# Two-armed robot on a pedestal

**Who needs it, and why**
- Makers of small machines whose assembly still takes two human hands: hold one part, screw another into it, set both down.
- It takes a standing worker's place at benches 900 mm high, in front and on both sides.

**Goals**
- Payload 10 kg on each arm, hand included, centred up to 150 mm beyond the tool plate.
- Each tool plate reaches 750 mm from its shoulder; with arms spread, the plates are at least 2 m apart.
- The elbow can move clear of a fixture while the hand stays still.
- Arm joints turn at 150 deg/s or more. The body turns 90 degrees in 1.5 s.
- Repeats a position within 0.1 mm.
- Supplied with one hand for round parts and one for flat-sided parts, each holding 3 kg.
- After a power cut the arms stay put, and the robot knows its pose at restart.

**Limits**
- At most 250 kg with hands, and 1.5 m high with arms level.
- Foot within 600 x 600 mm, not sticking out in front of the chest.
- No cable or hose outside the robot between its supply panel and the tool plates.
- Indoor factory; no grease on the work.

**Must fit**
- Floor anchors: four M16, 440 mm front to back, 280 mm across.
- Tool plate: pilot 80 mm across and 6 mm long, four M6 on a 63 mm circle, two 6 mm dowel holes.
- Separate control cabinet: 200 V, 2.7 kW.
- Air arrives at PT 3/8 ports; two air lines, 24 V and data are needed at each hand.

**Business**
- 300 robots a year.
- Build cost below €40,000, without cabinet and hands.

**Design reasoning**

## What the arm must lift

The worst case is a level, straight arm. I set 360 mm from shoulder to elbow, 360 mm to the wrist bend and 155 mm to the tool plate: 875 mm of reach. The 10 kg then sits 305 mm past the wrist bend. The links with their actuators weigh an estimated 20.5 kg outside the shoulder bend, centred about 0.42 m out.

- Shoulder: 10 × 9.81 × 1.025 + 20.5 × 9.81 × 0.42 = 185 N m
- Elbow: 10 × 9.81 × 0.665 + about 26 for the forearm = 91 N m
- Wrist bend: 10 × 9.81 × 0.305 + about 4 for its own weight and seal = 34 N m

## Where the joints go

Six axes place a hand but leave the elbow no freedom. A seventh, a roll in the upper arm, lets the elbow swing round a fixture. With a waist that brings both hands to a side bench, the robot has fifteen axes.

The shoulders stand 1,200 mm high, 300 mm above the bench, and 265 mm from the middle.

| Choice | Option | At the brief's limits | Result |
|---|---|---|---|
| Shoulder gear | size 25 | 108 N m rated against 185 | fails |
| | size 32 | 200 N m | chosen |
| Elbow gear | size 20 | 46 N m against 91 | fails |
| | size 25 | 108 N m | chosen |
| One gear size for all | size 32 | one at the wrist bend adds 2.2 kg, or 15 N m at the shoulder, where 15 is left | no margin |
| Bend joints | fork | casting on both sides of the gear, in the cables' way | loses |
| | one-sided | the gear's crossed roller bearing takes the tilt (up to 185 N m at the shoulder; its rating is still to be checked); both shaft ends stay open | chosen |
| Links | milled from billet | 17 kg block for the inner upper arm (259 × 182 × 135 mm) | too dear |
| | sand cast | pattern paid off over 600 a year | chosen |
| Pedestal | welded steel | the flared column needs many rolled segments | loses |
| | cast iron | one casting | chosen |

## One actuator, four sizes

A 0.1 mm repeat at 875 mm is 0.11 mrad, so I want gears without backlash: strain wave units. Each sits on one axis with a frameless motor, spring-applied brake and absolute encoder, all round a hollow shaft.

| Axis | Needed, N m | Rated / peak, N m | Motor, N m | Speed, deg/s |
|---|---|---|---|---|
| Waist | acceleration only | 360 / 823 | 4.3 | 130 |
| Shoulder roll and bend | 185 | 200 / 353 | 2.4 | 170 |
| Upper arm roll, elbow | 91 | 108 / 167 | 1.4 | 170 |
| Forearm roll, wrist bend | 34 | 46 / 82 | 0.7 | 200 |
| Flange roll | 19.6 with 10 kg 200 mm off axis | 24 / 39 | 0.7 | 400 |

The fixed part is the flexible spline, so a 120:1 gear turns its output once in 121 motor turns. At 170 deg/s the motor runs at 170 / 6 × 121 = 3,430 rpm. The flange roll takes the wrist's motor with a flat 50:1 gear; at 100:1 it would need 6,700 rpm.

With the arms spread and loaded, I estimate 60 kg m² about the waist. The spinning rotor and wave generator add about 0.0023 × 121² = 34. 360 N m then gives 3.8 rad/s², so 130 deg/s is reached in 0.6 s and a 90 degree turn takes about 1.3 s.

The brakes act on the motor side. At the shoulder 5 × 121 = 605 N m holds 185; at the elbow 302 holds 91; at the wrist 121 holds 34.

## Cables through fifteen joints

The cables run through the actuators: a 35 mm passage at the waist, 30 at the shoulder, 21 in the upper arm and elbow, 17 from there on. An acetal duct keeps them off the spinning shaft. At each bend the bundle swings sideways under a removable cover, passes through the joint and returns under the next cover.

Clamps on both sides of a joint leave about 2 mm of free length per degree of travel each way: 340 mm for the shoulder roll's ±180 degrees. Two 4 mm hoses run to each hand and end in plugged M5 outlets. The trunk ends in the torso, where each arm's harness plugs in.

## A stiff foot that lets the bench come close

The column's circles share a plumb front and grow backward. The foot's middle lies 92.5 mm behind the waist axis, so its front edge is 157.5 mm ahead of that axis, behind the chest at about 222 mm.

Two loaded arms held out together give about 450 N m. Toward one side, where the anchors stand closest, that is 450 / (2 × 0.28) = 0.8 kN on each far anchor, even without help from the robot's weight. A plain tube of the column's narrowest section, 240 mm outside and 206 inside, tilts by 450,000 × 890 / (110,000 × 7.45 × 10⁷) = 0.05 mrad. That is 0.05 mm at the tool plate, leaving the windows out. Aluminium would tilt half as much again.

## Pieces and how they are made

The cost aim decides that both arms use the same castings, not mirror images. Six link patterns serve twelve links.

| Pieces | Count | Material | Process, and what it asks |
|---|---|---|---|
| Pedestal | 1 | cast iron | sand cast; top and sole milled |
| Torso, links | 1 + 12 | aluminium A356 | cored sand casting; 2.5 mm allowance on milled seats |
| Link covers | 12 | ABS | injection moulded; 2.5 mm wall, drafted screw notches |
| Cover gaskets | 12 | foam | die cut, 1.5 mm, squeezed to 1 |
| Actuator frames, caps, output flanges, roll hubs | 43 | aluminium 6061-T6 | turned, then drilled |
| Hollow shafts | 15 | alloy steel 42CrMo4 | turned from hollow bar; seats ground |
| Rotor yokes | 15 | steel C45 | turned; bore ground |
| Cable ducts | 15 | acetal | turned from tube |
| Tool flanges | 2 | steel C45 | turned, drilled, reamed, zinc plated |
| Panels, plain covers, half rings | 8 | mild steel S235 | laser cut, painted |
| Adapters, spacers, nose rings | 6 | aluminium 6061-T6 | turned, drilled |
| Fingers | 5 | aluminium 6061-T6 | milled |
| Encoder boards | 15 | FR4 | etched, components placed |

Gears, motors, brakes, code discs, bearings, seals, connectors and both electric grippers are bought.

## Keeping grease in

An O-ring lies on each face of every gear, and lip seals run on the hollow shaft. Two plugs in each output flange let the grease be changed. The wrist has no room for a wall between gear and harness, so a 100 mm lip seal shuts its seam.

## Building and opening it

1. Actuators are built on the bench. Each gets its output flange once it is screwed into its place.
2. The pedestal is anchored, and takes the waist actuator and torso. The torso's M10 screws are reached through the window in its back and the hole in its crown.
3. Each arm grows outward, link by link, threaded over its harness.
4. Plugs, clamps and earths are closed in the open links. Covers go on last.

For service, a link cover comes off with five to eight screws. The encoder battery sits behind a plate at the back of the pedestal.

## Check against the brief

| Target | Verdict |
|---|---|
| 10 kg an arm, 150 mm out | not shown: the shoulder has only 8% in hand on an estimated arm weight, and its 200 N m ask 69% efficiency of the gear (200 / (2.4 × 121)); at the 65% reckoned for the wrist, its motor gives 189 against 185. Weight and efficiency have to be settled, or the shoulder needs a stronger motor; holding a level arm for long is to be tested |
| Reach 750 mm; spread 2 m | met: 875 mm; 2,280 mm |
| Benches 900 mm high, on three sides | met: a straight arm meets bench height 822 mm out; waist ±170 degrees |
| Elbow moves, hand still | met, by the seventh axis |
| 150 deg/s | met by each axis alone: slowest arm axis 170; the cap on power slows moves in which all work at once |
| 90 degrees in 1.5 s | 1.3 s calculated; to be tested |
| Repeat within 0.1 mm | to be tested |
| Hands hold 3 kg | grip to be tested: 2 × 500 N × 0.1 friction / (3 × 9.81) = 3.4 kg with a margin of three, if each jaw presses with the full 500 N; at the long fingertips the wrist's limit of 1 kg m² is missed (3 × 0.553² + 1.2 × 0.35² = 1.06), so the long spacer must become shorter |
| Holds and knows its pose | met; 2.6 Ah / (15 × 6 µA) is about three years of battery |
| 250 kg; 1.5 m | height met: 1,343 mm; weight specified as 226 kg, but the pieces have yet to be added up |
| Foot 600 mm, behind the chest | met: 505 mm over its pads |
| No outside cables | met up to the tool plates; short loops feed the grippers |
| No grease on the work | sealed; to be tested |
| Anchors, tool plate, air, 24 V and data | met: four M16, 440 × 280 mm; pilot 80 × 6 mm, four M6 and two 6 mm dowel holes on 63 mm; PT 3/8 ports; two hoses, 24 V 2 A and a CAN pair to each hand |
| 200 V, 2.7 kW | voltage met; power to be met by a cap: all axes at once, at rated torque and full speed, would give about 5.4 kW at their outputs, before losses, so the controller has to cap the total draw at 2.7 kW; brakes and hands take 15 × 24 × 0.4 + 2 × 24 × 2.5 = 264 W of it, which leaves about 2.4 kW for the motors and all losses, and slows such moves; the power is to be tested |
| €40,000 | not costed, so the parts list has to be priced; served by shared arm parts, castings and one actuator family |
| 300 robots a year | not shown: the benches and hours for 300 × 15 = 4,500 actuators have to be planned |

There are no mechanical stops; the controller keeps the travel. After a fault in it an arm could tear its own 200 V wires, so each axis needs a separate, safety-rated travel limit before release. That need is missed. What has to be worked out is either a stop that leaves the rolls their ±180 degrees and bears the blow of a loaded arm, or a monitor apart from the controller, with encoders rated for it, that cuts the motors' power and sets the brakes in time.

An arm can strike someone within its travel too, so the robot must work behind guards that stand beyond the reach of its hands, with gates that stop it when opened. That need is missed too. The longer hand's fingertips reach 283 + 875 + 398 = 1,556 mm from the waist axis; the guards' distance has to be worked out from that, the part held and the stopping travel, and the gates' places from the buyer's benches.

Trade-offs, some still open:
- An actuator comes out only after everything that it carries.
- The long fingers of the flat-part hand each bend about 1.6 mm at 500 N, which tilts their faces by about a degree; if a flat part turns in them, the prongs must be thicker.
- Hose and cable life in twist needs a test.
- The torso's even wall may hide small voids, so I have the first castings X-rayed before more are poured.

The model doesn't yet include the shorter spacer, the separate travel limits, the cap on power or the guards with their gates.

design.py (build123d, millimetres) builds the pieces and their assembly, and ends with product, the parts list, where each made piece names the folder of its shop programs. Its other words: bodies: what moves as one, the first standing still; joins: how the copies of a body hold; joints: a tree, each at 0 in the pose drawn; couples: gears, screws, belts and cables; order: each copy with the way it comes from, and how far; show: about six seconds of the product at work; stands: false if it is held, hung or bolted down; mounted: what a wall, door or bench holds; yearly: how many are made in a year; spec: the ratings, loads, sizes and flows of such a product; drives: what moves each axis; tools: tool points with their payload; harnesses: wires and cables with their ends, holds and runs, cut to length; tolerances: datums, sizes and fits that matter, by piece. Part 1 of 4:

FILE: design.py
"""Fifteen-axis dual-arm robot on a pedestal, 10 kg an arm, with a gripper on each flange."""
import functools
import math
from collections import defaultdict
from types import SimpleNamespace as Sizes

from build123d import *


# ---------------------------------------------------------------- axes and pose
SHOULDER_HEIGHT, SHOULDER_AHEAD, SHOULDER_OUT = 1200, 100, 265
UPPER_ARM, FOREARM, HAND = 360, 360, 155
TRAVEL = (170, 180, 110, 170, 135, 180, 110, 180)  # each way: the waist, then axes 1 to 7; the controller keeps them, there are no stops
SPEED = (130, 170, 170, 170, 170, 200, 200, 400)
# The wrist's load limits are 31.4 N m and 1 kg m2 (axis 7: 19.6 and 0.4): the full payload has its centre within 320 of the wrist bend.
# With the wrist's own weight and its seal that asks 35 N m of axes 5 and 6 when level, and 48 on the way to full speed in 0.3 s.
PAYLOAD = 10  # kg on each flange, the gripper included
ARM_POSE = {"left": defaultdict(int, {1: -3, 2: 4, 3: -7, 5: -17, 6: -1, 7: 27}), "right": defaultdict(int, {6: 5})}  # degrees from home, by axis
SIDE = {"left": -1, "right": 1}
SEAM = 1  # running gap between two castings
STOCK = 2.5  # machining allowance on castings
FIT, WIDE_FIT = 0.04, 0.15  # play on the diameter: a pilot in a bored seat, and in a milled one (over 100) or the nose ring
JOURNAL_FIT, YOKE_FIT = 0.008, 0.025  # interference of the bearings' inner rings and of the rotor yoke; all are pressed on cold
BEARING_PLAY, TRACK_UNDER = 0.022, 0.1  # the outer rings slide into the hub; the seal's track is ground so much under, and the front bearing passes clear of it
O_RING, O_RING_GROOVE = 1.5, (0.3, 2, 1.15)  # the groove: off the spigot, wide, deep
OUTPUT_O_RING, OUTPUT_GROOVE = 1, (1.4, 0.75)  # in the circular spline's face: wide, deep
COLLAR = Sizes(long=4, wall=2)  # each output flange is centred by a collar round the circular spline
STATOR_SCREW, STATOR_KEYWAY = (4, 5), (4.1, 1.2)  # the screw's tip stands in a keyway of the stack, and clocks it
SNAP_RING = Sizes(thick=1.5, wide=2.3, slot=1.6, deep=0.6)  # SB series; one on each side of the oil seal, as shoulders for the bearings
WAVE_WASHER = Sizes(play=0.2, fitted=1, modulus=206000)  # it preloads the two bearings against each other
SEAL_ROOM, HUB_EDGE = 0.5, 0.5  # end play of the oil seal between the snap rings; the hub's length past each bearing
# Inlet and exhaust of each gear lie in its output flange. A plug's head seats and seals on the flange, so its tip stays out of the gear
GREASE_PLUG, GREASE_ACCESS = Sizes(m=4, long=4, head=7, high=3.5, sunk=4), 7.5
PIN_PLAY = 0.2  # a clocking pin is pressed into one piece, and has this play in those that pilots centre
ZERO_HOLE = (3, 4)  # a gauge with two pins sets the zero of the waist and of axes 1 and 7 by a pair of these
BRAKE_FLAT = 0.5  # two flats on the shaft drive the brake disc, which floats on them
LEAD_IN, CORE_RADIUS = 0.5, 3
EDGE_BREAK = 0.4  # milled on the open cut edges of the castings and the connector panel, and left out of the solids

# ---------------------------------------------------------------- pedestal
FOOT, FOOT_THICK, FOOT_CORNER, FOOT_BACK = 500, 22, 100, 92.5
ANCHOR_HOLE, ANCHOR_FAR, ANCHOR_NEAR, ANCHOR = 18, 220, 140, 16
FOOT_DOWEL, FOOT_DOWEL_AT = 12, (-190, 200)
FOOT_RAISED, FOOT_LAND = 2, 232  # the corners beyond this distance lie lower, as lands for the anchors
FOOT_PAD = (70, 5, 14)  # two pads on the edges, to push the foot against stops
SPARE_ANCHOR = (8, 60)
NUMBER_PAD, NUMBER_FACE = (62, 18), Plane((75, -201, 87), x_dir=(1, 0, 0), z_dir=(0, -1, 0)).rotated((-10, 0, 0))  # raised on the left flank, for the foundry's number
WAIST_HEIGHT, WAIST_RADIUS = 890, 120
COLUMN = [(FOOT_THICK + FOOT_RAISED, 218), (30, 211), (45, 207), (100, 197), (200, 180), (300, 163), (400, 147), (500, 134), (600, 126), (700, 121),
          (800, WAIST_RADIUS), (WAIST_HEIGHT + 10, WAIST_RADIUS)]  # height, radius; the fronts of the circles stand plumb
COLUMN_WALL, COLUMN_TOP = 17, 24
PANEL, PANEL_WINDOW, PANEL_THICK = (174, 330), (142, 290), 4
PANEL_LEAN = 19
PANEL_FACE = Plane((190, 0, 235), x_dir=(0, 1, 0), z_dir=(1, 0, 0)).rotated((0, -PANEL_LEAN, 0))
HATCH, HATCH_WINDOW = (112, 136), (76, 100)
HATCH_FACE = Plane((102, 0, 785), x_dir=(0, 1, 0), z_dir=(1, 0, 0))
PANEL_EDGE, SHEET = 8, 3  # from a screw to the edge; thickness of the plain covers
USER_SOCKETS = [(-51 + 30 * i, 112) for i in range(3)]
SIGNAL_SOCKETS, SIGNAL_SOCKET = [(-30, 60), (-30, -2)], Sizes(flange=(64, 54), body=(44, 40), screws=(54, 42))
POWER_SOCKETS, POWER_SOCKET = [(u, v) for v in (-58, -102) for u in (-36, 36)], Sizes(flange=(62, 28), body=(42, 20), screws=(53, 0))
AIR_INLETS = [(u, 64 - 36 * i) for i in range(3) for u in (27, 56)]
USER_THREAD, AIR_THREAD, PORT_PITCH, PORT_SHANK = 16, 20, 1.5, 9
LOCK_NUTS = {"User socket": (USER_THREAD, 19, 2.8), "Air port": (AIR_THREAD, 24, 3)}  # thread, across flats, thick
EARTH_LUG, PANEL_EARTH, RING_TERMINAL = Sizes(spot=(59, 133), edge=11, sunk=8), (48, 100), 1
EARTH_SCREWS, EARTH_WASHER = {4: 6, 5: 10}, 0.8  # length by thread; each has a captive toothed washer
TRUNK_CLIP, TRUNK_POST, PANEL_POST = 21, 20, (20.5, 135)
SOCKET_BACK = 16
SOCKET_CODES = {"A": -12, "B": -4, "C": 4, "D": 12}  # where the coding rib stands, so that each cable fits one socket only
SOCKET_PINS = {"power": (9, 3, 4.5), "encoder": (8, 6, 4.5), "user": (4, 3, 2.2)}  # pins in a row, rows, pitch
BATTERY, BATTERY_SCREWS = (22, 60, 18), 70

# ---------------------------------------------------------------- torso
DRUM_RADIUS, DRUM_END_RADIUS, DRUM_HALF = 121, 117, 130
DRUM_RECESS, DRUM_RECESS_DEPTH, DRUM_MOUTH = 108, 12, 89
DRUM_SEAT, DRUM_LEDGE, TORSO_WALL, TORSO_WEB = 96, 14, 11, 16
NECK = [(WAIST_HEIGHT - 8, -120, 120, 120, 2), (925, -120, 120, 120, 2), (965, -125, 121, 120, 2.05), (1005, -139, 122, 121, 2.25),
        (1050, -161, 121, 123, 2.7), (1100, -186, 118, 125, 3.3), (1150, -206, 112, 126, 3.8), (1210, -212, 104, 126, 3.8)]  # z, front, back, half width, fullness
CROWN = [(1262, -198, -2, 123, 3.5), (1292, -174, -26, 122, 3), (1312, -156, -44, 114, 2.6), (1326, -146, -54, 95, 2.4),
         (1343, -136, -64, 68, 2.3)]
CROWN_ROOM = [(1270, -168, -32, 84, 4), (1295, -159, -41, 83, 4), (1312, -145, -55, 81, 3.2), (1330, -134, -66, 74, 2.3)]
CROWN_TOP, LAMP_COVER, LAMP_HOLE = 1338, (64, 128), (48, 64, 12)
CHEST_BOSS, CHEST_BOSS_PROUD, CHEST_BOSS_PITCH, CHEST_PLUG_PITCH = 37, 1.5, 56, 132
CHEST_POCKET = Sizes(wide=24, deep=6, slope=65, wall=9.5)  # the bosses are cored out from behind, so that they freeze with the drum's wall
# The torso's screws stand plumb under the window in its back and under the lamp hole, where a straight driver reaches them
TORSO_SCREW, TORSO_SCREWS = (10, 35), [(65, 0), (46, 46), (-86, 0), (-86, 21)]
BACK_LEAN, SERVICE_SUNK = 33, 2
BACK_FACE = Plane((61, 0, 1129), x_dir=(0, 1, 0), z_dir=(1, 0, 0)).rotated((0, -BACK_LEAN, 0))
SERVICE_PANEL, SERVICE_RIM, SERVICE_PORTS = (170, 124), 17, [(u, 8) for u in (-34, 0, 34)]
WINDOW_LUGS = Sizes(clamp=(20.5, -35), earth=(-20.5, -35), edge=8, sunk=9, thick=6)  # in the back's window
TORSO_POST, SERVICE_EARTH = 30, (-44, -18)

# ---------------------------------------------------------------- hollow actuators
# Origin on the frame's front face, output toward +z. Strain wave gear: outer diameter od, length long, height of the outer
# ring, output diameter out_d, bore of the flexible spline flex. Motor: outer diameter, stack, end windings, stator and rotor bore.
# Duct: outside and passage. Wave washer: strip's thickness and width, waves, free height.
ACTUATORS = {
    "Waist": Sizes(gear=45, ratio=120, od=190, long=56, ring=40, pcd=180, count=18, screw=(6, 65), out_d=156, out_pcd=140, out_m=8, clock=22.5,
                   flex=112, wave=16, gear_grams=6900, rated=360, peak=823, motor=115, stack=25, ends=6.5, gap_d=87, rotor=72, torque=4.3, amps=5,
                   shaft=45, bore=40, bearing=(58, 7), seal=7, hub=66, body=130, rim=196, flange=12, partition=8, brake=20, holding=5,
                   disc=34, duct=38, passage=35, plate=20, pilot=114, clip=6, post=20, clamp=(42, 0, 0), pin=(6, 24), out_pin=32,
                   washer=(0.55, 3.2, 5, 2), plug="Mega-Fit"),
    "Large": Sizes(gear=32, ratio=120, od=142, long=42, ring=30, pcd=132, count=12, screw=(5, 50), out_d=112, out_pcd=100, out_m=6, clock=22.5,
                   flex=80, wave=12, gear_grams=3000, rated=200, peak=353, motor=100, stack=15, ends=6, gap_d=75, rotor=62, torque=2.4, amps=3,
                   shaft=40, bore=35, bearing=(52, 7), seal=5, hub=58, body=112, rim=146, flange=8, partition=5, brake=17, holding=5,
                   disc=32, duct=33, passage=30, plate=6, pilot=60, clip=13, post=20, clamp=(38, 0, 0), pin=(5, 18), out_pin=18,
                   washer=(0.45, 3, 5, 2.05), plug="Mini-Fit"),
    "Medium": Sizes(gear=25, ratio=120, od=110, long=34, ring=24, pcd=102, count=12, screw=(4, 40), out_d=86, out_pcd=77, out_m=5, clock=0,
                    flex=61, wave=9, gear_grams=1300, rated=108, peak=167, motor=84, stack=13, ends=5.5, gap_d=63, rotor=51, torque=1.4, amps=1.9,
                    shaft=30, bore=26, bearing=(42, 7), seal=5, hub=48, body=94, rim=113, flange=6, partition=4, brake=15, holding=2.5,
                    disc=26, duct=24, passage=21, plate=5, pilot=47, clamp=None, pin=(4, 14), out_pin=14, washer=(0.4, 3, 4, 2.2), plug="Micro-Fit"),
    "Small": Sizes(gear=20, ratio=100, od=90, long=29, ring=20, pcd=84, count=12, screw=(3, 35), out_d=70, out_pcd=61.4, out_m=4, clock=0,
                   flex=49, wave=8, gear_grams=810, rated=46, peak=82, motor=68, stack=10, ends=4.5, gap_d=51, rotor=40, torque=0.7, amps=1.1,
                   shaft=25, bore=21, bearing=(32, 4), seal=4, hub=38, body=78, rim=92, flange=6, partition=3.5, brake=13, holding=1.2,
                   disc=22, duct=19.6, passage=17, plate=4, pilot=36, clamp=None, pin=(3, 12), out_pin=12, washer=(0.35, 1.8, 4, 1.85), plug="Micro-Fit"),
}
WAIST, LARGE, MEDIUM, SMALL = ACTUATORS.values()
AXIS_SIZE = ("Waist", "Large", "Large", "Medium", "Medium", "Small", "Small", "Small")
# The small gear bears 49 N m on average, and its motor gives 46 through it at 65%. Axis 7 takes the same motor with a flat, faster gear.
FLANGE = Sizes(**vars(SMALL) | dict(ratio=50, long=19, ring=13, screw=(3, 25), wave=6, gear_grams=520, rated=24, peak=39))
AIR_GAP, SPIGOT, BRAKE_FLANGE, CAP_DEPTH, CAP_FLOOR, CAP_PILOT = 0.5, 1.5, 2.5, 13.5, 4, 2
# The duct's flange is screwed to the output flange, which centres it; its far end turns in the cap. It lines both mouths of the bore.
DUCT = Sizes(flange=8, thick=2.5, fit=0.15, play=0.3, proud=0.5, mouth=2, tail=1, screw=(2.5, 6), countersink=5.6)
LABYRINTH = Sizes(gap=0.3, long=2, end=0.8)  # the code disc's hub runs in the brake's field core, which keeps lining dust from the encoder
MOTOR_SOCKETS = {"Micro-Fit": Sizes(wide=8.4, high=17, crimp=8, amps=5), "Mini-Fit": Sizes(wide=11.6, high=24, crimp=12, amps=9),
                 "Mega-Fit": Sizes(wide=15, high=28, crimp=16, amps=20)}
for a in (*ACTUATORS.values(), FLANGE):
    a.stack_z = -a.partition - 1 - a.ends  # front of the stator's stack
    a.hub_z = a.stack_z - 2.8
    a.brake_z = a.stack_z - a.stack - a.ends - 1
    a.core_z = a.brake_z - a.brake  # rear of the brake's field core
    a.frame_z = a.core_z + CAP_PILOT + BRAKE_FLANGE
    a.rear_z = a.core_z - CAP_DEPTH
    a.bearing_z = a.hub_z + HUB_EDGE  # from here: bearing, wave washer, snap ring, oil seal, snap ring, bearing
    a.seal_z = a.bearing_z + a.bearing[1] + WAVE_WASHER.fitted + SNAP_RING.thick
    a.ring_z = a.seal_z + a.seal + SEAL_ROOM
    a.shoulder_z = a.ring_z + SNAP_RING.thick + a.bearing[1]
    a.wave_z = a.long - 1 - a.wave
    a.mouth_z = a.long + max(a.seal + 4, a.plate + 3)  # front of the output flange
    a.plate_d = a.out_d + 2 * COLLAR.wall  # the output flange's rim; its boss, the pilot, centres the next link
    a.socket_r, a.o_ring, a.spline_ring, a.grease_r = a.motor / 2 - 6.5, a.out_d + 5, a.flex + 3, a.flex / 2 - 1.5
    a.socket = MOTOR_SOCKETS[a.plug]
    a.motor_r, a.lead_r = (a.motor - a.socket.wide) / 2 - 2.3, a.motor / 2 - 4
WAIST.plate_d, WAIST.grease_r = 196, 45  # its flange is a hub, on which the torso is screwed
STATOR_SLOTS, ROTOR_POLES = 12, 10
BARREL_CLOCK = 90  # an actuator in a barrel turns its motor and brake sockets toward the cover
PLUG_WINDOW, BRAKE_WINDOW, SOCKET_CORNER, SOCKET_PLAY, MOTOR_LEAD = 12.8, 10, 1.5, 0.4, 3.2
LEAD_HOLE = 3  # through the brake's solid rim, 2.5 outside the disc's chamber; the sleeve is squeezed in it, and shuts it against lining dust
ENCODER_GROMMET = Sizes(bore=2.4, flange=15, lip=14, hollow=10.6, skin=1, nose=3, grip=1.5)  # in the plug's window of a barrel's actuator
BOARD_ANGLE, MOTOR_ANGLE, BRAKE_ANGLE, LEAD_ANGLE, EARTH_ANGLE, PIN_ANGLE = 140, -70, -115, 20, 72, 180
BOARD = Sizes(thick=1.6, inner=-7.5, radius=33, screws=[(-3.5, -23), (-3.5, 23)], plug_angle=27, lift=1)  # origin under the disc's rim

# ---------------------------------------------------------------- links
# Origin where the bend axis (z) crosses the roll axis (x); the tub lies on +z and the barrel toward +x. In plan the tub is a round
# head and a neck; its cover rises by crown from the rim. barrel: (x, radius, edge radius); nose, hollow: (x, half width, half height).
# Links 1, 3 and 5 carry a bend's actuator in the tub; links 2, 4 and 6 hang on its output and carry a roll's actuator in the barrel.
# sunk: how deep that actuator's seat lies in the barrel. clamp: (x, y, heading) of the harness in its clip; boss: the top of the boss under its post.
# harness, swing: points that lead the cables between the clip and the roll's bore, and between the clip and the bend's bore.
# descent: (x, z) where the wires of the barrel's actuator go down; pairs: (x, y, z, heading) of the plugs on its leads.
LINKS = {
    1: Sizes(bend=LARGE, roll=LARGE, head=87, skirt=86, neck=70, flare=70, blend=40, length=106, corner=12, root=6,
             rim=72, crown=29.5, ridge=45, fall=0, screw=4, angles=(85, 150), spots=[(80, 63)],
             end=150, barrel=[(97, 0), (97, 60, 12), (106, 86, 8), (150, 86)], nose=None, hollow=None,
             floor=14, seat=113, pcd=LARGE.out_pcd, inner_seat=101, outer_seat=101, inner=(22.5, 67.5), outer=(-22.5, -67.5),
             inner_screw=(6, 30), outer_screw=(6, 30), cutter=16, spot_face=14, pad=None, plug=None,
             clamp=None, harness=[(100, 0, 20), (84, 0, 55)], swing=[]),
    2: Sizes(bend=LARGE, roll=MEDIUM, head=91, skirt=86, neck=66, flare=66, blend=70, length=134, corner=14, root=5, slope=8,
             rim=68, crown=33.5, ridge=35, fall=0, screw=4, angles=(52, 102, 154), spots=[(126, 50)],
             end=168, barrel=[(156, 0), (157, 60), (160, 67, 2), (168, 67)],
             nose=[(91, 34, 50), (92, 42, 56), (96, 52, 60), (104, 59, 62), (118, 62, 62.5), (159, 63, 63)],
             hollow=[(97, 32, 47), (98, 40, 52), (102, 49, 55), (110, 54, 56), (122, 56, 56), (156, 56, 56)],
             web=7, web_screw=(6, 25), sunk=0, pad=(149, 63), plug=(0, 32), clip=12, post=15, clamp=(35, 0, 0),
             harness=[(80, 0, 74), (102, 0, 30)], descent=(100, 55), pairs={"encoder": (80, -30, 72, 160)}, earth=(0, -39, 180)),
    3: Sizes(bend=MEDIUM, roll=MEDIUM, head=67, skirt=66, neck=49, flare=52, blend=60, length=136, corner=8, root=3,
             rim=57, crown=24.5, ridge=85, fall=4, screw=4, angles=(98, 153), spots=[(58, 43), (128, 44)],
             end=191, barrel=[(128, 0), (130, 52, 6), (145, 67, 12), (191, 67)],
             nose=[(89, 6, 24), (90, 13, 30), (96, 23, 35), (108, 34, 39), (120, 41, 42), (133, 43, 43)],
             hollow=[(96, 5, 20), (97, 11, 25), (102, 20, 30), (112, 29, 34), (122, 35, 36), (147, 37, 37)],
             floor=11, seat=142, pcd=106, inner_seat=131, outer_seat=136, inner=(60,), outer=(-20, -48, -76),
             inner_screw=(5, 20), outer_screw=(5, 16), cutter=8, spot_face=9.5, pad=(172, 67), plug=(160, 0),
             clip=11, post=20, boss=18, clamp=(84, -6, 55), harness=[(124, 8, 6), (103, 17, 30)], swing=[(66, -28, 54), (40, -35, 65), (14, -19, 70)]),
    4: Sizes(bend=MEDIUM, roll=SMALL, head=67, skirt=66, neck=48, flare=48, blend=60, length=141, corner=10, root=3, slope=0,
             rim=52, crown=29.5, ridge=32, fall=0.5, screw=4, angles=(50, 140), spots=[(133, 39)],
             end=199, barrel=[(188, 0), (189, 52), (192, 57, 2), (199, 57)],
             nose=[(90, 6, 44), (91, 12, 50), (96, 21, 53), (108, 33, 54), (126, 45, 54), (150, 52.5, 54), (170, 54, 54), (191, 54, 54)],
             hollow=[(97, 5, 41), (98, 10, 45), (103, 19, 48), (113, 29, 48), (128, 39, 48), (150, 46, 48), (170, 48, 48), (178, 48, 48)],
             web=6, web_screw=(5, 20), sunk=10, pad=(175, 54), plug=(0, 28), clip=10, post=8, clamp=(18, -26, -40),
             harness=[(48, -35, 64), (76, -18, 56), (94, 12, 42), (112, 16, 16), (128, 4, 2)], descent=(115, 40),
             pairs={"encoder": (92, -30, 44, 180)}, earth=(31, 13, 160)),
    5: Sizes(bend=SMALL, roll=SMALL, head=53, skirt=52, neck=35, flare=41, blend=45, length=121, corner=8, root=3,
             rim=52, crown=20, ridge=70, fall=0, screw=3, angles=(75, 180), spots=[(114, 34)],
             end=160, barrel=[(112, 0), (114, 47, 5), (123, 55.5, 8), (150, 55.5, 2), (152, 58, 2), (160, 58)],
             nose=[(60, 5, 12), (61, 11, 18), (66, 21, 24), (76, 26, 28), (92, 30, 33), (106, 32, 36), (117, 33, 37)],
             hollow=[(67, 4, 10), (68, 9, 15), (72, 16, 20), (80, 21, 24), (92, 24, 28), (106, 27, 31), (133, 28, 31)],
             floor=10, seat=128, pcd=90, inner_seat=116, outer_seat=118, inner=(60,), outer=(-20, -48, -76),
             inner_screw=(4, 20), outer_screw=(4, 16), cutter=6, spot_face=8, pad=(139, 55.5), plug=(142, 0),
             clip=10, post=15, boss=17, clamp=(72, -4, 45), harness=[(110, 7, 4), (91, 14, 26)], swing=[(54, -21, 47), (30, -29, 56), (9, -19, 62)]),
    6: Sizes(bend=SMALL, roll=SMALL, head=55, skirt=54, neck=50, flare=48, blend=40, length=63, corner=9, root=5, slope=0,
             rim=45, crown=27, ridge=16, fall=0, screw=3, angles=(90, 180), spots=[(56, 40)],
             end=116, barrel=[(101, 0), (102, 50), (106, 57, 2), (116, 57)],
             nose=[(56, 26, 44), (57, 35, 49), (61, 45, 52), (70, 52, 53), (82, 53, 53), (104, 53, 53)],
             hollow=[(61, 24, 36), (62, 32, 39), (67, 41, 40), (75, 46, 44), (84, 47, 47), (103, 47, 47)],
             web=5, web_screw=(4, 16), sunk=0, pad=(88, 53), plug=(0, 17), clip=9, post=8, clamp=(15, 20, 215),
             harness=[(34, 26, 56), (48, 17, 42), (55, 7, 24), (62, 2, 11)], descent=(48, 48),
             pairs={"encoder": (20, -17, 61, 20), "power": (20, -31, 55, 20)}, earth=(25, -11, 200)),
}
WALL, UNDERSIDE, TUB_EDGE = 5.5, 3, 4  # casting wall; height and edge radius of a neck's underside
KEY_PAD, KEY_SLOT, KEY_DEPTHS = (26, 14), (18, 5), (1.5, 2)  # the keys that set the zeros of axes 2 to 6 go into these slots, one in the tub and one in the pad
BLANKING_PLUG, PLUG_BOSS = (6, 5), (14, 1.5)  # it shuts a drain of a casting's inside; on the tubs it stands in a boss
# The wrist is too short for a wall between the bend's gear and the harness, so a lip seal in its skirt shuts the seam; it runs on the gear's steel ring
WRIST_SEAL, WRIST_WINDOW = Sizes(d=100, wide=5, floor=11.5), Sizes(wide=60, sill=13, end=65, lintel=38)
POST_BOSS = 12
ROLL_HUBS = {3: Sizes(d=116, thick=10, screw=(5, 12)), 5: Sizes(d=100, thick=8, screw=(4, 10))}
COVER_WALL, COVER_INSET, COVER_FLOOR, COVER_DRAFT = 2.5, 0.8, 3, 2
COVER_ROOT = COVER_WALL / 2  # the backs of the screws' notches run into the dome with this radius
# A cover is gated under the rim of its round end. The gasket is notched there, and the rim is widened inward to seal past the notch
GATE_NOTCH, GATE_RIM = Sizes(wide=6, deep=1.6, corner=1), 3.1
GASKET, COVER_GAP = 1.5, 1  # foam under each cover, and what it is squeezed to when the screws' shoulders seat
COVER_SCREWS = {4: Sizes(shoulder=5, head=7.5, thread=6), 3: Sizes(shoulder=4, head=6, thread=5)}
COVER_BUTTON = (44, 0.3)  # the round flat on the upper arm's large cover: across, and how far under the crown
DOME = [(0, 1), (0.15, 0.99), (0.33, 0.955), (0.53, 0.87), (0.72, 0.73), (0.86, 0.55), (0.95, 0.35), (0.988, 0.18), (1, 0.05)]  # height, width

# ---------------------------------------------------------------- wrist end and grippers
NOSE_RING = Sizes(d=114, long=12, front_d=96, front=24.5, pcd=104, count=12, screw=(3, 16))
TOOL = Sizes(d=86, pilot=80, pilot_long=6, pcd=63, thread=6, deep=11, dowel=6, dowel_deep=10, screw=(4, 16))
ADAPTER = Sizes(thick=18, spigot=78, spigot_long=14, bore=30)
# The harness leaves the flange with a free tail, which lies in a coil on the adapter's face and is clamped there
HAND_CLAMP = Sizes(clip=8, radius=32, angle=200)
# Each tool hose ends on a barbed elbow (radius, angle, heading of the barb), over a drilling to a plugged M5 outlet in the adapter's rim
TOOL_AIR = Sizes(elbows=[(33, 290, 180), (22, 275, 185)], thread=5, drilling=2.5, outlet_z=9, plug=5)
HOSE_ELBOW = Sizes(body=7, high=9, stud=4, barb_z=4.5, barb=9, tube=4)
DOWEL_SLOT = (7, 6.05, 8)  # long, wide, deep: the pilot centres the adapter, and the dowel only clocks it
SPACER = Sizes(d=88, rim_d=92, rim=(34, 46), neck_d=86, long={"left": 46, "right": 130}, floor=8, pilot=36, pcd=50, screw_z=7,
               cable_hole=10, cable_z=22, cable_angle={"left": 0, "right": -50})
CENTRIC = Sizes(d=70, motor=98, head=38, flat=24, jaw=(30, 14, 13), stroke=6, wedge=12.6, clock=-10, socket=(-85, 10))
CENTRIC_FINGER = Sizes(foot=(31, 14, 10), prong=12, wide=14, long=80, inner=5, screws=[(23, 0), (31, 0)], pins=[])
PARALLEL = Sizes(box=(80, 112, 93), jaw=(48, 26, 17), stroke=20, pinion=10, cap=(70, 32, 86), socket_x=18)
# Gripping tips a finger about the outer edge of its foot, so two of the long finger's screws stand beside the prong, at its gripping face
PARALLEL_FINGER = Sizes(foot=(26, 48, 14), prong=12, wide=30, long=155, inner=21, screws=[(25, 19.7), (42, 19.7)], pins=[(40, 0)])
GROMMET = Sizes(bore=6.3, groove=6, flange=12.5, lip=1.5)
GRIPPER_LOOP = {"left": [(64, -10, 42), (54, -44, 56), (16, -64, 72)], "right": [(68, -56, 25), (112, -18, -18)]}
GRIPPER_LEAD = Sizes(plug=(84, 58, 8), way=(-0.42, 0.72, 0.55), loop=[(48, 94, 62), (24, 78, 110)], cut=136)  # the right gripper's, with a plug in line
FINGER_ROOT, FLANK_ROOT, FINGER_BEVEL, FINGER_PIN = 2, 1, 3, (6, 4)

# ISO 4762 screws by diameter: pitch, head, key, clearance hole, counterbore
METRIC = {2: (0.4, 3.8, 1.5, 2.2, 4.4), 2.5: (0.45, 4.5, 2, 2.9, 5), 3: (0.5, 5.5, 2.5, 3.4, 6), 4: (0.7, 7, 3, 4.5, 8),
          5: (0.8, 8.5, 4, 5.5, 9.5), 6: (1, 10, 5, 6.6, 11), 8: (1.25, 13, 6, 9, 15), 10: (1.5, 16, 8, 11, 18)}
CLIP_BAND, CLIP_WIDE, CLIP_LEG, CLIP_REACH, POST_STUD = 2, 10, 1.6, 8, 5


# ================================================================ drawing helpers
ON_FLOOR = (Align.CENTER, Align.CENTER, Align.MIN)


def polar(radius, angle):
    return radius * math.cos(math.radians(angle)), radius * math.sin(math.radians(angle))


def bolt_circle(diameter, count, start=0):
    return [polar(diameter / 2, start + 360 * i / count) for i in range(count)]


def both_sides(spots):
    """The spots and their mirror images across the x axis."""
    return [(x, side * y) for x, y in spots for side in (1, -1) if side > 0 or abs(y) > 0.01]


def four_corners(across, along):
    return sorted({(i * across / 2, j * along / 2) for i in (1, -1) for j in (1, -1)})


def top(z):
    return Plane.XY.offset(z)


def bottom(z):
    """A face that looks down; its y is the piece's -y."""
    return Plane((0, 0, z), x_dir=(1, 0, 0), z_dir=(0, 0, -1))


def flipped(spot):
    """A spot as a face that looks the other way sees it."""
    return spot[0], -spot[1]


def outline(corners):
    """A closed outline; a corner with a third number is rounded by it."""
    with BuildSketch() as sketch:
        with BuildLine():
            Polyline(*[c[:2] for c in corners], close=True)
        make_face()
        for c in corners:
            if len(c) > 2:
                fillet(sketch.vertices().sort_by_distance((c[0], c[1], 0))[0], c[2])
    return sketch.sketch


def broken(points):
    """A lathe contour of (radius, z); a corner with a third number is chamfered by it."""
    out = []
    for i, p in enumerate(points):
        if len(p) == 2:
            out.append(p)
            continue
        for q in (points[i - 1], points[(i + 1) % len(points)]):
            share = p[2] / math.dist(p[:2], q[:2])
            out.append((p[0] + (q[0] - p[0]) * share, p[1] + (q[1] - p[1]) * share))
    return out


def section(points):
    """Half a turned piece's section, ready to revolve about z."""
    return Plane.XZ * outline(broken(points))


def eased(rows, count):
    """Rows at even steps, on curves that pass through the given ones and never overshoot them."""
    steps = [math.hypot(b[0] - a[0], max(abs(v - u) for u, v in zip(a[1:], b[1:]))) for a, b in zip(rows, rows[1:])]
    rates = [[(v - u) / h for u, v in zip(a, b)] for a, b, h in zip(rows, rows[1:], steps)]
    slopes = [rates[0], *([2 * p * q / (p + q) if p * q > 0 else 0 for p, q in zip(a, b)] for a, b in zip(rates, rates[1:])), rates[-1]]
    out = []
    for i in range(count):
        s, k = i * sum(steps) / (count - 1), 0
        while k < len(steps) - 1 and s > steps[k]:
            s, k = s - steps[k], k + 1
        t, h = s / steps[k], steps[k]
        out.append([(1 + 2 * t) * (1 - t) ** 2 * a + t * (1 - t) ** 2 * h * p + t * t * (3 - 2 * t) * b + t * t * (t - 1) * h * q
                    for a, b, p, q in zip(rows[k], rows[k + 1], slopes[k], slopes[k + 1])])
    return out


def hoop(points):
    return Wire([Edge.make_spline(points, periodic=True, parameters=list(range(len(points) + 1)))])


def lying_loft(rows):
    """A body along x through ellipses (x, half width, half height)."""
    return Solid.make_loft([hoop([(x, w * s, h * c) for c, s in bolt_circle(2, 24)]) for x, w, h in eased(rows, 16)])


def upright_loft(rows, count):
    """A body along z through ovals (z, front, back, half width, fullness)."""
    def oval(z, front, back, half, n):
        reach = [(c, s, (abs(c) ** n + abs(s) ** n) ** (-1 / n)) for c, s in bolt_circle(2, 32)]
        return hoop([((front + back) / 2 + (back - front) / 2 * r * c, half * r * s, z) for c, s, r in reach])
    return Solid.make_loft([oval(*row) for row in eased(rows, count)])


def holes(what, face, spots, kind, d, depth, through=False, above=0, pitch=None, point=140, spare=0.8, countersink=0):
    """A row of a hole table. kind: drill, ream, tap or flat (a counterbore); above: how far metal may stand over the face;
    spare: what is drilled past a reamer's end."""
    pitch = pitch or (METRIC[d][0] if kind == "tap" else 0)
    return Sizes(what=what, face=face, spots=spots, kind=kind, d=d, depth=depth, through=through, above=above, pitch=pitch, point=point, countersink=countersink,
                 drill={"tap": round(round((d - pitch) * 20) / 20, 2), "ream": d - 0.2}.get(kind, d),
                 drilled=depth + (0 if through else {"tap": 2 * pitch, "ream": spare}.get(kind, 0)))


def clearance(what, face, spots, m, depth):
    return holes(what, face, spots, "drill", METRIC[m][3], depth, through=True)


def counterbored(what, face, spots, m, depth, sunk):
    return [holes(what + ", counterbore", face, spots, "flat", METRIC[m][4], sunk),
            clearance(what, face.offset(-sunk), spots, m, depth - sunk)]


def pin_hole(a, face, spot, depth, through=False):
    """The hole that takes the free end of a clocking pin."""
    return holes("clocking pin", face, [spot], "drill", a.pin[0] + PIN_PLAY, depth, through)


def zero_hole(face, spot=(0, 0)):
    return holes("hole for the zeroing gauge", face, [spot], "ream", *ZERO_HOLE, above=1, point=118, spare=0)


def drilled(table):
    """The metal that the holes of a table take out."""
    out = []
    for h in table:
        edge = [(0, h.above), (h.d / 2, h.above), (h.d / 2, -h.depth)]
        if h.countersink:
            edge[1:2] = [(h.countersink / 2, 0), (h.d / 2, (h.d - h.countersink) / 2)]
        if h.drilled > h.depth:
            edge += [(h.drill / 2, -h.depth), (h.drill / 2, -h.drilled)]
        point = 0 if h.through or h.kind == "flat" else h.drill / 2 / math.tan(math.radians(h.point / 2))
        with BuildPart() as hole:
            revolve(section(edge + [(0, -h.drilled - point)]), Axis.Z)
        out += [h.face.location * Pos(*spot) * hole.part.solid() for spot in h.spots]
    return out


def turned(contour, table=()):
    """A piece that is one revolved contour and a table of holes."""
    with BuildPart() as piece:
        revolve(section(contour), Axis.Z)
        for row in table:
            add(drilled([row]), mode=Mode.SUBTRACT)
    return piece.part


def ring(bore, outside, z0, z1):
    return [(bore / 2, z0), (outside / 2, z0), (outside / 2, z1), (bore / 2, z1)]


# ================================================================ pedestal
def panel_screws():
    u, v = (size / 2 - PANEL_EDGE for size in PANEL)
    return [(side * u, v * step / 2) for side in (1, -1) for step in range(-2, 3)] + [(0, v), (0, -v)]


def hatch_screws():
    return four_corners(*(size - 2 * PANEL_EDGE for size in HATCH))


def foot_spots(x, y):
    return [(FOOT_BACK + i * x, j * y) for i in (1, -1) for j in (1, -1)]


def column(rows):
    return Solid.make_loft([Wire.make_circle(r - wall, Plane((r - WAIST_RADIUS, 0, z), x_dir=(1, 0, 0))) for z, r, wall in eased(rows, 60)])


def foot(stock):
    long, proud, high = FOOT_PAD
    with BuildPart() as slab:
        with BuildSketch(top(-stock)):
            RectangleRounded(FOOT, FOOT, FOOT_CORNER)
        extrude(amount=FOOT_THICK + FOOT_RAISED + stock)
        fillet(slab.edges().group_by(Axis.Z)[-1], 5)
        with Locations(top(FOOT_THICK)):
            with PolarLocations(FOOT_LAND, 4, 45):
                Box(FOOT_CORNER, FOOT, 2 * FOOT_RAISED, align=(Align.MIN, Align.CENTER, Align.MIN), mode=Mode.SUBTRACT)
        with BuildSketch(top(-stock)):
            with PolarLocations(FOOT / 2, 2, 0, 180):
                Trapezoid(long + 4 * proud, 2 * proud, 45, rotation=-90)
        extrude(amount=high + stock)
    return slab.part


def pedestal_skin(stock=0):
    with BuildPart() as skin:
        add(column([(z, r, 0) for z, r in COLUMN]))
        split(bisect_by=top(WAIST_HEIGHT + stock), keep=Keep.BOTTOM)
        for face, (_, high) in ((PANEL_FACE, PANEL), (HATCH_FACE, HATCH)):  # a flat is let into the back for each panel
            v = high / 2 + 2
            extrude(face.location * Plane.YZ.location * outline([(-v, 0), (v, 0), (v + 15, 60), (-v - 15, 60)]), FOOT / 2, both=True, mode=Mode.SUBTRACT)
        with BuildSketch(NUMBER_FACE):
            RectangleRounded(*NUMBER_PAD, 3)
        extrude(amount=-8, taper=-20)
        with Locations((FOOT_BACK, 0)):
            add(foot(stock))
    return skin.part


def pedestal_room(past=5):
    """The core; it runs past each opening."""
    with BuildPart() as room:
        add(column([(0, COLUMN[2][1], COLUMN_WALL)] + [(z, r, COLUMN_WALL) for z, r in COLUMN[2:]]))
        mouth = COLUMN[2][1] - COLUMN_WALL
        with Locations((COLUMN[2][1] - WAIST_RADIUS, 0)):
            add(turned([(0, -past), (mouth + 4, -past), (mouth + 4, 4), (mouth - 4, 12), (0, 12)]))
        split(bisect_by=top(WAIST_HEIGHT - COLUMN_TOP), keep=Keep.BOTTOM)
        fillet(room.faces().sort_by(Axis.Z)[-1].edges(), 2 * CORE_RADIUS)
        for face, (_, high), window in ((PANEL_FACE, PANEL, PANEL_WINDOW), (HATCH_FACE, HATCH, HATCH_WINDOW)):
            v = high / 2 + COLUMN_WALL
            extrude(face.location * Plane.YZ.location * outline([(-v, -COLUMN_WALL), (v, -COLUMN_WALL), (v + 30, 60), (-v - 30, 60)]), FOOT / 2, both=True,
                    mode=Mode.SUBTRACT)
            with BuildSketch(face.offset(-COLUMN_WALL - 5)):
                RectangleRounded(*window, 12)
            extrude(amount=COLUMN_WALL + 5 + past)
        with BuildSketch(PANEL_FACE.offset(-COLUMN_WALL)):  # a lug in the window's corner takes the earth screw
            with Locations(tuple(v - EARTH_LUG.edge for v in EARTH_LUG.spot)):
                RectangleRounded(36, 36, EARTH_LUG.edge, align=Align.MIN)
        extrude(amount=COLUMN_WALL - EARTH_LUG.sunk, mode=Mode.SUBTRACT)
        with Locations((0, 0, WAIST_HEIGHT - COLUMN_TOP - 5)):
            Cylinder(WAIST.body / 2 - STOCK, COLUMN_TOP + 5 + past, align=ON_FLOOR)
    return room.part


def pedestal_holes():
    anchors = foot_spots(ANCHOR_FAR, ANCHOR_NEAR) + foot_spots(ANCHOR_NEAR, ANCHOR_FAR)
    dowels = both_sides([(FOOT_BACK + FOOT_DOWEL_AT[0], FOOT_DOWEL_AT[1])])
    return {"anchors": [holes("anchor holes", top(FOOT_THICK), anchors, "drill", ANCHOR_HOLE, FOOT_THICK + STOCK, True, countersink=ANCHOR_HOLE + 2 * LEAD_IN)],
            "foot": [holes("dowel holes", top(FOOT_THICK), dowels, "ream", FOOT_DOWEL, FOOT_THICK, True, countersink=FOOT_DOWEL + 2 * LEAD_IN)],
            "top": [holes("actuator screws", top(WAIST_HEIGHT), gear_screws(WAIST), "tap", WAIST.screw[0], COLUMN_TOP + 2),
                    frame_pin_hole(WAIST, top(WAIST_HEIGHT))],
            "zero": [zero_hole(radial(2 * WAIST_RADIUS, 0, WAIST_HEIGHT - 10))],
            "panel": [holes("panel screws", PANEL_FACE, panel_screws(), "tap", 5, 10),
                      holes("earth screw", PANEL_FACE.offset(-EARTH_LUG.sunk), [EARTH_LUG.spot], "tap", 5, COLUMN_WALL - EARTH_LUG.sunk, True)],
            "hatch": [holes("cover screws", HATCH_FACE, hatch_screws(), "tap", 5, 11)]}


def pilot_bore(d, deep):
    """A bored seat under z = 0 with its lead-in."""
    return section([(0, 0), (d / 2 + LEAD_IN, 0), (d / 2, -LEAD_IN), (d / 2, -deep), (0, -deep)])


def bored(face, d, deep):
    with BuildPart() as bore:
        revolve(pilot_bore(d, deep), Axis.Z)
    return face.location * bore.part


def make_pedestal():
    with BuildPart() as pedestal:
        add(pedestal_skin())
        add(pedestal_room(), mode=Mode.SUBTRACT)
        add(bored(top(WAIST_HEIGHT), WAIST.body, COLUMN_TOP + 1), mode=Mode.SUBTRACT)
        for table in pedestal_holes().values():
            add(drilled(table), mode=Mode.SUBTRACT)
    return pedestal.part


def socket_screws(socket, spots):
    return [(u + du, v + dv) for u, v in spots for du, dv in four_corners(*socket.screws)]


def port_holes(face, users, airs):
    return [holes("user sockets", face, users, "tap", USER_THREAD, PANEL_THICK, True, pitch=PORT_PITCH),
            holes("air ports", face, airs, "tap", AIR_THREAD, PANEL_THICK, True, pitch=PORT_PITCH)]


def plate(flat, thick, table=()):
    with BuildPart() as piece:
        extrude(flat, thick)
        for row in table:
            add(drilled([row]), mode=Mode.SUBTRACT)
    return piece.part


def connector_panel_flat():
    with BuildSketch() as flat:
        RectangleRounded(*PANEL, PANEL_EDGE)
        with Locations(*panel_screws()):
            Circle(METRIC[5][3] / 2, mode=Mode.SUBTRACT)
        for socket, spots in ((SIGNAL_SOCKET, SIGNAL_SOCKETS), (POWER_SOCKET, POWER_SOCKETS)):
            with Locations(*spots):
                RectangleRounded(socket.body[0] + 1, socket.body[1] + 1, 3, mode=Mode.SUBTRACT)
    return flat.sketch


def connector_panel_holes():
    face, screws = top(PANEL_THICK), socket_screws(SIGNAL_SOCKET, SIGNAL_SOCKETS) + socket_screws(POWER_SOCKET, POWER_SOCKETS)
    return [holes("socket screws", face, screws, "tap", 3, PANEL_THICK, True),
            holes("clamp post and earth screw", face, [PANEL_POST, PANEL_EARTH], "tap", 4, PANEL_THICK, True), *port_holes(face, USER_SOCKETS, AIR_INLETS)]


def make_connector_panel():
    return plate(connector_panel_flat(), PANEL_THICK, connector_panel_holes())


def waist_cover_flat():
    with BuildSketch() as flat:
        RectangleRounded(*HATCH, PANEL_EDGE)
        with Locations(*hatch_screws()):
            Circle(METRIC[5][3] / 2, mode=Mode.SUBTRACT)
    return flat.sketch


def waist_cover_holes():
    return [holes("battery screws", top(SHEET), four_corners(0, BATTERY_SCREWS), "tap", 3, SHEET, True)]


def make_waist_cover():
    return plate(waist_cover_flat(), SHEET, waist_cover_holes())


# ================================================================ torso
DRUM = Plane((-SHOULDER_AHEAD, 0, SHOULDER_HEIGHT), x_dir=(0, 1, 0), z_dir=(-1, 0, 0))  # x along the shoulder axis, y down
DRUM_AXIS = Axis(DRUM.origin, DRUM.x_dir)
LAMP_FACE = Plane((-SHOULDER_AHEAD, 0, CROWN_TOP), x_dir=(1, 0, 0), z_dir=(0, 0, 1))
SERVICE_FACE, LUG_FACE = BACK_FACE.offset(-SERVICE_SUNK), BACK_FACE.offset(-WINDOW_LUGS.sunk)
CHEST_FACE = DRUM.offset(DRUM_RADIUS - 1.9)
TORSO_SEAT = WAIST_HEIGHT + WAIST.flange + WAIST.long + WAIST.plate
SHOULDER_CLOCK = 30  # the clamps of the shoulder actuators lean back toward the waist bore


def drum_face(side, y):
    """A face of the drum's end, its x pointing down."""
    return Plane((-SHOULDER_AHEAD, side * y, SHOULDER_HEIGHT), x_dir=(0, 0, -1), z_dir=(0, side, 0))


def half_ring_screws():
    return [polar((DRUM_RECESS + DRUM_MOUTH) / 2, angle) for angle in (20, 90, 160)]


def lamp_screws():
    return four_corners(LAMP_COVER[0] - 28, LAMP_COVER[1] - 44)


def service_outline(grow=0):
    u, v = (size / 2 + grow for size in SERVICE_PANEL)
    return outline([(-u, -v, 52 + grow), (u, -v, 52 + grow), (u, v, 24 + grow), (-u, v, 24 + grow)])


def service_screws():
    u, v = (size / 2 - PANEL_EDGE for size in SERVICE_PANEL)
    return [(side * x, y) for side in (1, -1) for x, y in ((u - 17, v), (u, -5), (u - 45, -v))]


def bell(a, radius, seat, mouth):
    """The cast room round a gear: radius at its mouth, closing in to the seat of the output flange. (r, z) from the gear's rear."""
    return [(0, mouth), (radius, mouth), (radius, a.ring + a.screw[0] + 1.5, 3), (a.plate_d / 2 + 2, seat), (0, seat)]


def torso_skin(stock=0):
    with BuildPart() as skin:
        add(upright_loft(NECK, 16))
        split(bisect_by=BACK_FACE, keep=Keep.BOTTOM)
        split(bisect_by=top(WAIST_HEIGHT + SEAM - stock), keep=Keep.TOP)
        revolve(DRUM * outline([(-DRUM_HALF, 0), (-DRUM_HALF, DRUM_END_RADIUS, 5), (0, DRUM_RADIUS, 250), (DRUM_HALF, DRUM_END_RADIUS, 5),
                                (DRUM_HALF, 0)]), DRUM_AXIS)
        add(upright_loft(CROWN, 9))
        split(bisect_by=top(CROWN_TOP + stock), keep=Keep.BOTTOM)
        extrude(SERVICE_FACE * service_outline(1.5), 5, dir=SERVICE_FACE.z_dir, mode=Mode.SUBTRACT)
        with Locations(DRUM.offset(DRUM_RADIUS - 5)):
            with GridLocations(CHEST_BOSS_PITCH, 0, 2, 1):
                Cone(CHEST_BOSS / 2 + 2, CHEST_BOSS / 2 - 0.5, 5 + CHEST_BOSS_PROUD, align=ON_FLOOR)
    return skin.part


def torso_room(past=5):
    inside, ledge, seat = DRUM_END_RADIUS - TORSO_WALL, DRUM_SEAT - DRUM_LEDGE, DRUM_SEAT + STOCK
    recess, gear_z = DRUM_HALF - DRUM_RECESS_DEPTH + STOCK, WAIST_HEIGHT + WAIST.flange
    with BuildPart() as room:
        add(upright_loft([(z, front + TORSO_WALL + 1, back - TORSO_WALL, half - TORSO_WALL, n) for z, front, back, half, n in NECK], 16))
        split(bisect_by=BACK_FACE.offset(-TORSO_WALL - 4), keep=Keep.BOTTOM)
        split(bisect_by=top(TORSO_SEAT + TORSO_WEB + STOCK), keep=Keep.TOP)
        revolve(DRUM * outline([(-seat, 0), (-seat, inside), (0, DRUM_RADIUS - TORSO_WALL + 1, 250), (seat, inside), (seat, 0)]), DRUM_AXIS)
        add(upright_loft(CROWN_ROOM, 9))
        with BuildSketch(DRUM.offset(DRUM_RADIUS + CHEST_BOSS_PROUD - CHEST_POCKET.wall)):
            SlotCenterToCenter(CHEST_BOSS_PITCH, CHEST_POCKET.wide)
        extrude(amount=-CHEST_POCKET.deep, taper=-CHEST_POCKET.slope)
        for side in (1, -1):
            boss = [(ledge, 0), (ledge, DRUM_MOUTH + 9, CORE_RADIUS), (recess - 10, DRUM_RECESS + 12), (DRUM_HALF, DRUM_RECESS + 12), (DRUM_HALF, 0)]
            mouth = [(0, 0), (0, LARGE.body / 2 - STOCK), (seat, LARGE.body / 2 - STOCK), (seat, DRUM_MOUTH - STOCK), (recess, DRUM_MOUTH - STOCK),
                     (recess, DRUM_RECESS - STOCK), (DRUM_HALF + past, DRUM_RECESS - STOCK), (DRUM_HALF + past, 0)]
            revolve(DRUM * outline([(side * y, *rest) for y, *rest in boss]), DRUM_AXIS, mode=Mode.SUBTRACT)
            revolve(DRUM * outline([(side * y, r) for y, r in mouth]), DRUM_AXIS)
        revolve(Pos(0, 0, gear_z) * (Plane.XZ * outline(bell(WAIST, WAIST_RADIUS - TORSO_WALL, TORSO_SEAT - STOCK - gear_z, -WAIST.flange - past))), Axis.Z)
        with Locations((0, 0, TORSO_SEAT + TORSO_WEB / 2)):
            Cylinder(WAIST.pilot / 2 - STOCK, TORSO_WEB + 4 * STOCK)
        with BuildSketch(LAMP_FACE.offset(-50)):
            RectangleRounded(*LAMP_HOLE)
        extrude(amount=50 + past)
        extrude(BACK_FACE.offset(past) * service_outline(-SERVICE_RIM), past + TORSO_WALL + 8, dir=-BACK_FACE.z_dir)
        with BuildSketch(LUG_FACE):
            with Locations(*[(u, v - WINDOW_LUGS.edge) for u, v in (WINDOW_LUGS.clamp, WINDOW_LUGS.earth)]):
                SlotCenterToCenter(2 * WINDOW_LUGS.edge, 2 * WINDOW_LUGS.edge, rotation=90)
        extrude(amount=-WINDOW_LUGS.thick, mode=Mode.SUBTRACT)
    return room.part


def chest_plugs():
    return four_corners(CHEST_PLUG_PITCH, 0)


def torso_holes():
    table = {"waist": [clearance("waist screws", bottom(TORSO_SEAT), both_sides(TORSO_SCREWS), TORSO_SCREW[0], TORSO_WEB),
                       pin_hole(WAIST, bottom(TORSO_SEAT), flipped(output_pin(WAIST)), pin_reach(WAIST) + 1)],
             "top": [holes("lamp cover screws", LAMP_FACE, lamp_screws(), "tap", 4, 9, True)],
             "back": [holes("service panel screws", SERVICE_FACE, service_screws(), "tap", 4, 8),
                      clearance("trunk clamp", LUG_FACE, [WINDOW_LUGS.clamp], 4, WINDOW_LUGS.thick),
                      holes("earth screw", LUG_FACE, [WINDOW_LUGS.earth], "tap", 4, WINDOW_LUGS.thick, True),
                      zero_hole(radial(2 * WAIST_RADIUS, 0, WAIST_HEIGHT + 10))],
             "chest": [holes("blanking plugs", CHEST_FACE, chest_plugs(), "tap", BLANKING_PLUG[0], TORSO_WALL + 1, True)]}
    for arm, side in SIDE.items():
        seat, recess = drum_face(side, DRUM_SEAT), drum_face(side, DRUM_HALF - DRUM_RECESS_DEPTH)
        table[arm] = [holes("actuator screws", seat, gear_screws(LARGE), "tap", LARGE.screw[0], DRUM_LEDGE, True),
                      frame_pin_hole(LARGE, seat, -side * SHOULDER_CLOCK), holes("half ring screws", recess, both_sides(half_ring_screws()), "tap", 4, 9)]
        table["chest"].append(zero_hole(recess, (-side * (DRUM_RECESS + DRUM_MOUTH) / 2, 0)))  # in the gap between the half rings
    return table

def make_torso():
    with BuildPart() as torso:
        add(torso_skin())
        add(torso_room(), mode=Mode.SUBTRACT)
        for side in SIDE.values():
            for y, radius in ((DRUM_HALF - DRUM_RECESS_DEPTH, DRUM_RECESS), (DRUM_SEAT, DRUM_MOUTH)):
                with Locations(drum_face(side, y)):
                    Cylinder(radius, DRUM_HALF, align=ON_FLOOR, mode=Mode.SUBTRACT)
            add(bored(drum_face(side, DRUM_SEAT), LARGE.body, DRUM_LEDGE + 1), mode=Mode.SUBTRACT)
        with Locations(bottom(TORSO_SEAT)):
            Cylinder(WAIST.plate_d / 2 + 1, 2 * STOCK, align=ON_FLOOR, mode=Mode.SUBTRACT)
        with Locations(top(TORSO_SEAT + TORSO_WEB)):
            Cylinder(WAIST.plate_d / 2, 2 * STOCK, align=ON_FLOOR, mode=Mode.SUBTRACT)
        add(bored(bottom(TORSO_SEAT), WAIST.pilot, TORSO_WEB + 1), mode=Mode.SUBTRACT)
        for table in torso_holes().values():
            add(drilled(table), mode=Mode.SUBTRACT)
    return torso.part


def service_panel_flat():
    with BuildSketch() as flat:
        add(service_outline())
        with Locations(*service_screws()):
            Circle(METRIC[4][3] / 2, mode=Mode.SUBTRACT)
    return flat.sketch


def service_panel_holes():
    face = top(PANEL_THICK)
    return [holes("earth screw", face, [SERVICE_EARTH], "tap", 4, PANEL_THICK, True), *port_holes(face, SERVICE_PORTS[1:2], SERVICE_PORTS[::2])]


def make_service_panel():
    return plate(service_panel_flat(), PANEL_THICK, service_panel_holes())


def lamp_cover_flat():
    with BuildSketch() as flat:
        SlotOverall(LAMP_COVER[1], LAMP_COVER[0], rotation=90)
        with Locations(*lamp_screws()):
            Circle(METRIC[4][3] / 2, mode=Mode.SUBTRACT)
    return flat.sketch


def make_lamp_cover():
    return plate(lamp_cover_flat(), SHEET)


def shoulder_half_ring_flat():
    with BuildSketch() as flat:
        Circle(DRUM_RECESS - 1)
        Circle(DRUM_MOUTH - 1, mode=Mode.SUBTRACT)
        split(bisect_by=Plane.XZ.offset(-2), keep=Keep.BOTTOM)
        with Locations(*half_ring_screws()):
            Circle(METRIC[4][3] / 2, mode=Mode.SUBTRACT)
    return flat.sketch


def make_shoulder_half_ring():
    return plate(shoulder_half_ring_flat(), SHEET)


# ================================================================ links
def keyhole(k, inset=0):
    """The plan of a tub and its cover."""
    r, start = k.head - inset, math.sqrt(k.head ** 2 - k.neck ** 2)
    root = k.neck - (k.flare - k.neck) * start / (k.length - start) - inset
    with BuildSketch() as plan:
        Circle(r)
        Polygon((0, -root), (k.length - inset, inset - k.flare), (k.length - inset, k.flare - inset), (0, root), align=None)
        fillet(plan.vertices().group_by(Axis.X)[-1], max(k.corner - inset, 3))
        fillet(plan.vertices().filter_by(lambda v: abs(math.hypot(v.X, v.Y) - r) < 0.01 and abs(v.Y) > 1), k.blend + inset)
    return plan.sketch


def screw_circle(k):
    return k.head - k.screw - 3


def cover_screws(k):
    return both_sides([polar(screw_circle(k), angle) for angle in k.angles] + k.spots)


def end_face(x, way=1):
    """A face across the roll axis, its x toward the cover."""
    return Plane((x, 0, 0), x_dir=(0, 0, 1), z_dir=(way, 0, 0))


def flank(k, way):
    """The side of a link that has the key slots (1) or the blanking plug (-1); neighbours show the same side."""
    way *= -1 if k in (LINKS[3], LINKS[4]) else 1
    return Plane((0, 0, 0), x_dir=(0, 0, 1), z_dir=(0, way, 0))


def on_flank(k, way, x, z, out):
    face = flank(k, way)
    return Plane(Vector(x, 0, z) + face.z_dir * out, x_dir=face.x_dir, z_dir=face.z_dir)


def key_slots(k):
    """The floors of the key slots, each with its x along the slot."""
    floors = [on_flank(k, 1, 0, k.rim / 2 + 4, k.head - KEY_DEPTHS[0])]
    if k.pad:
        face = on_flank(k, 1, k.pad[0], 0, k.pad[1])
        floors.append(Plane(face.origin, x_dir=(1, 0, 0), z_dir=face.z_dir))
    return floors


def plug_face(k):
    x, z = k.plug
    return on_flank(k, -1, x, z, k.pad[1] if x else k.head + PLUG_BOSS[1])


def roll_screws(k, angles):
    """Spots on an end face, by their angle from the flank toward the cover."""
    return both_sides([polar(k.pcd / 2, 90 - angle) for angle in angles])


def web_seat(k):
    return k.bend.flange + k.bend.long + k.bend.plate


def web_pocket(k):
    return k.bend.out_pcd / 2 + METRIC[k.bend.out_m][1] / 2 + 2


def post_spot(k):
    x, y, heading = k.clamp
    across = polar(k.clip / 2 + CLIP_REACH, heading + 90)
    return x + across[0], y + across[1]


def barrel_seat(k):
    return end_face(k.end - k.sunk)


def screw_land(k):
    """The land that is milled in the tub's end wall for the inner roll screws: half its width, and its floor."""
    spots, head = roll_screws(k, k.inner), METRIC[k.inner_screw[0]][1] / 2
    return max(y for _, y in spots) + head, min(z for z, _ in spots) - head - 2


def screw_ways(k):
    """Inner roll screws that lie low have a channel in the tub's floor, for the head and the driver: the two ends of each."""
    return [[(k.inner_seat - k.cutter / 2 - run, y) for run in (0, k.inner_screw[1])] for z, y in roll_screws(k, k.inner) if z < k.floor + k.cutter / 2]


@functools.cache
def link_body(n):
    """Tub, nose and barrel, blended into each other."""
    k = LINKS[n]
    with BuildPart() as tub:
        extrude(top(-10) * keyhole(k), k.rim + 35)
        split(bisect_by=Plane((k.length, 0, UNDERSIDE)).rotated((0, getattr(k, "slope", 0), 0)), keep=Keep.TOP)
        fillet(tub.faces().filter_by(lambda f: f.normal_at().Z < -0.9).edges(), TUB_EDGE)
    with BuildPart() as barrel:
        revolve(Plane.XZ * outline(k.barrel[:-1] + [(k.end + 2 * STOCK, k.barrel[-1][1]), (k.end + 2 * STOCK, 0)]), Axis.X)
        if k.nose:
            add(lying_loft(k.nose))
    with BuildPart() as body:
        add(tub.part)
        add(barrel.part)
        skins = tub.part.shell(), barrel.part.shell()
        fillet([e for e in body.edges() if all(skin.distance_to(e @ 0.5) < 0.01 for skin in skins)], k.root)
    return body.part


def link_skin(n, stock=0):
    k = LINKS[n]
    with BuildPart() as skin:
        add(link_body(n))
        with Locations((k.length + 1, 0, k.rim + stock)):
            Box(400, 400, 50, align=(Align.MAX, Align.CENTER, Align.MIN), mode=Mode.SUBTRACT)
        split(bisect_by=end_face(k.end + stock), keep=Keep.BOTTOM)
        with Locations((0, 0, (0 if n % 2 else SEAM) - stock)):
            Cylinder(k.skirt, k.rim - 10, align=ON_FLOOR)
        if k.pad:
            with BuildSketch(key_slots(k)[1].offset(-3)):
                Rectangle(*KEY_PAD)
            extrude(amount=3 + KEY_DEPTHS[1], taper=15)
        if n % 2 == 0:
            with Locations(plug_face(k).offset(-4)):
                Cone(PLUG_BOSS[0] / 2 + 2, PLUG_BOSS[0] / 2, 4, align=ON_FLOOR)
    return skin.part


def tub_plan(k):
    """The inside of a tub, round the bosses of the cover's screws."""
    with BuildSketch() as plan:
        add(keyhole(k, WALL))
        with Locations(*cover_screws(k)):
            Circle(k.screw + 2, mode=Mode.SUBTRACT)
    inside = plan.faces().sort_by(SortBy.AREA)[-1].outer_wire()
    return Face(inside.offset_2d(-CORE_RADIUS).offset_2d(CORE_RADIUS))


def tub_room(k, floor, past):
    with BuildPart() as room:
        extrude(top(floor) * tub_plan(k), k.rim + past - floor, dir=(0, 0, 1))
        fillet(room.edges().group_by(Axis.Z)[0], CORE_RADIUS - 0.5)
    return room.part


def carrier_room(n, past=5):
    """The core of link 1, 3 or 5"""
    k = LINKS[n]
    with BuildPart() as room:
        add(tub_room(k, k.floor, past))
        split(bisect_by=end_face(k.inner_seat - 2), keep=Keep.BOTTOM)
        with Locations((0, 0, -past)):
            Cylinder(k.bend.body / 2 - STOCK, past + k.floor + 1, align=ON_FLOOR)
        if k.nose:
            add(lying_loft(k.hollow))
            with Locations(end_face(k.seat + STOCK)):
                Cylinder(ROLL_HUBS[n].d / 2 - STOCK, k.end + past - k.seat - STOCK, align=ON_FLOOR)
            with Locations((*post_spot(k), k.floor - 1)):
                Cone(POST_BOSS / 2 + 1, POST_BOSS / 2, k.boss + STOCK - k.floor + 1, align=ON_FLOOR, mode=Mode.SUBTRACT)
        else:
            gear_x, throat = k.seat + k.roll.plate + k.roll.long, k.roll.pilot / 2 - STOCK
            inside = bell(k.roll, k.barrel[-1][1] - 7, k.roll.long + k.roll.plate - STOCK, gear_x - k.end - past)
            revolve(Plane.XZ * outline([(gear_x - z, r, *rest) for r, z, *rest in inside]), Axis.X)
            with Locations(end_face(k.inner_seat + 2)):
                Cylinder(throat, 20, align=ON_FLOOR)
            x = k.inner_seat + 3  # the chute that leads the harness up into the tub
            extrude(Plane.XZ * outline([(x + 4, 2), (x, 2), (x - 10, 10), (x - 26, k.floor + 2), (x - 26, 38), (x - 6, 38), (x + 4, 22)]), 13, both=True)
    return room.part
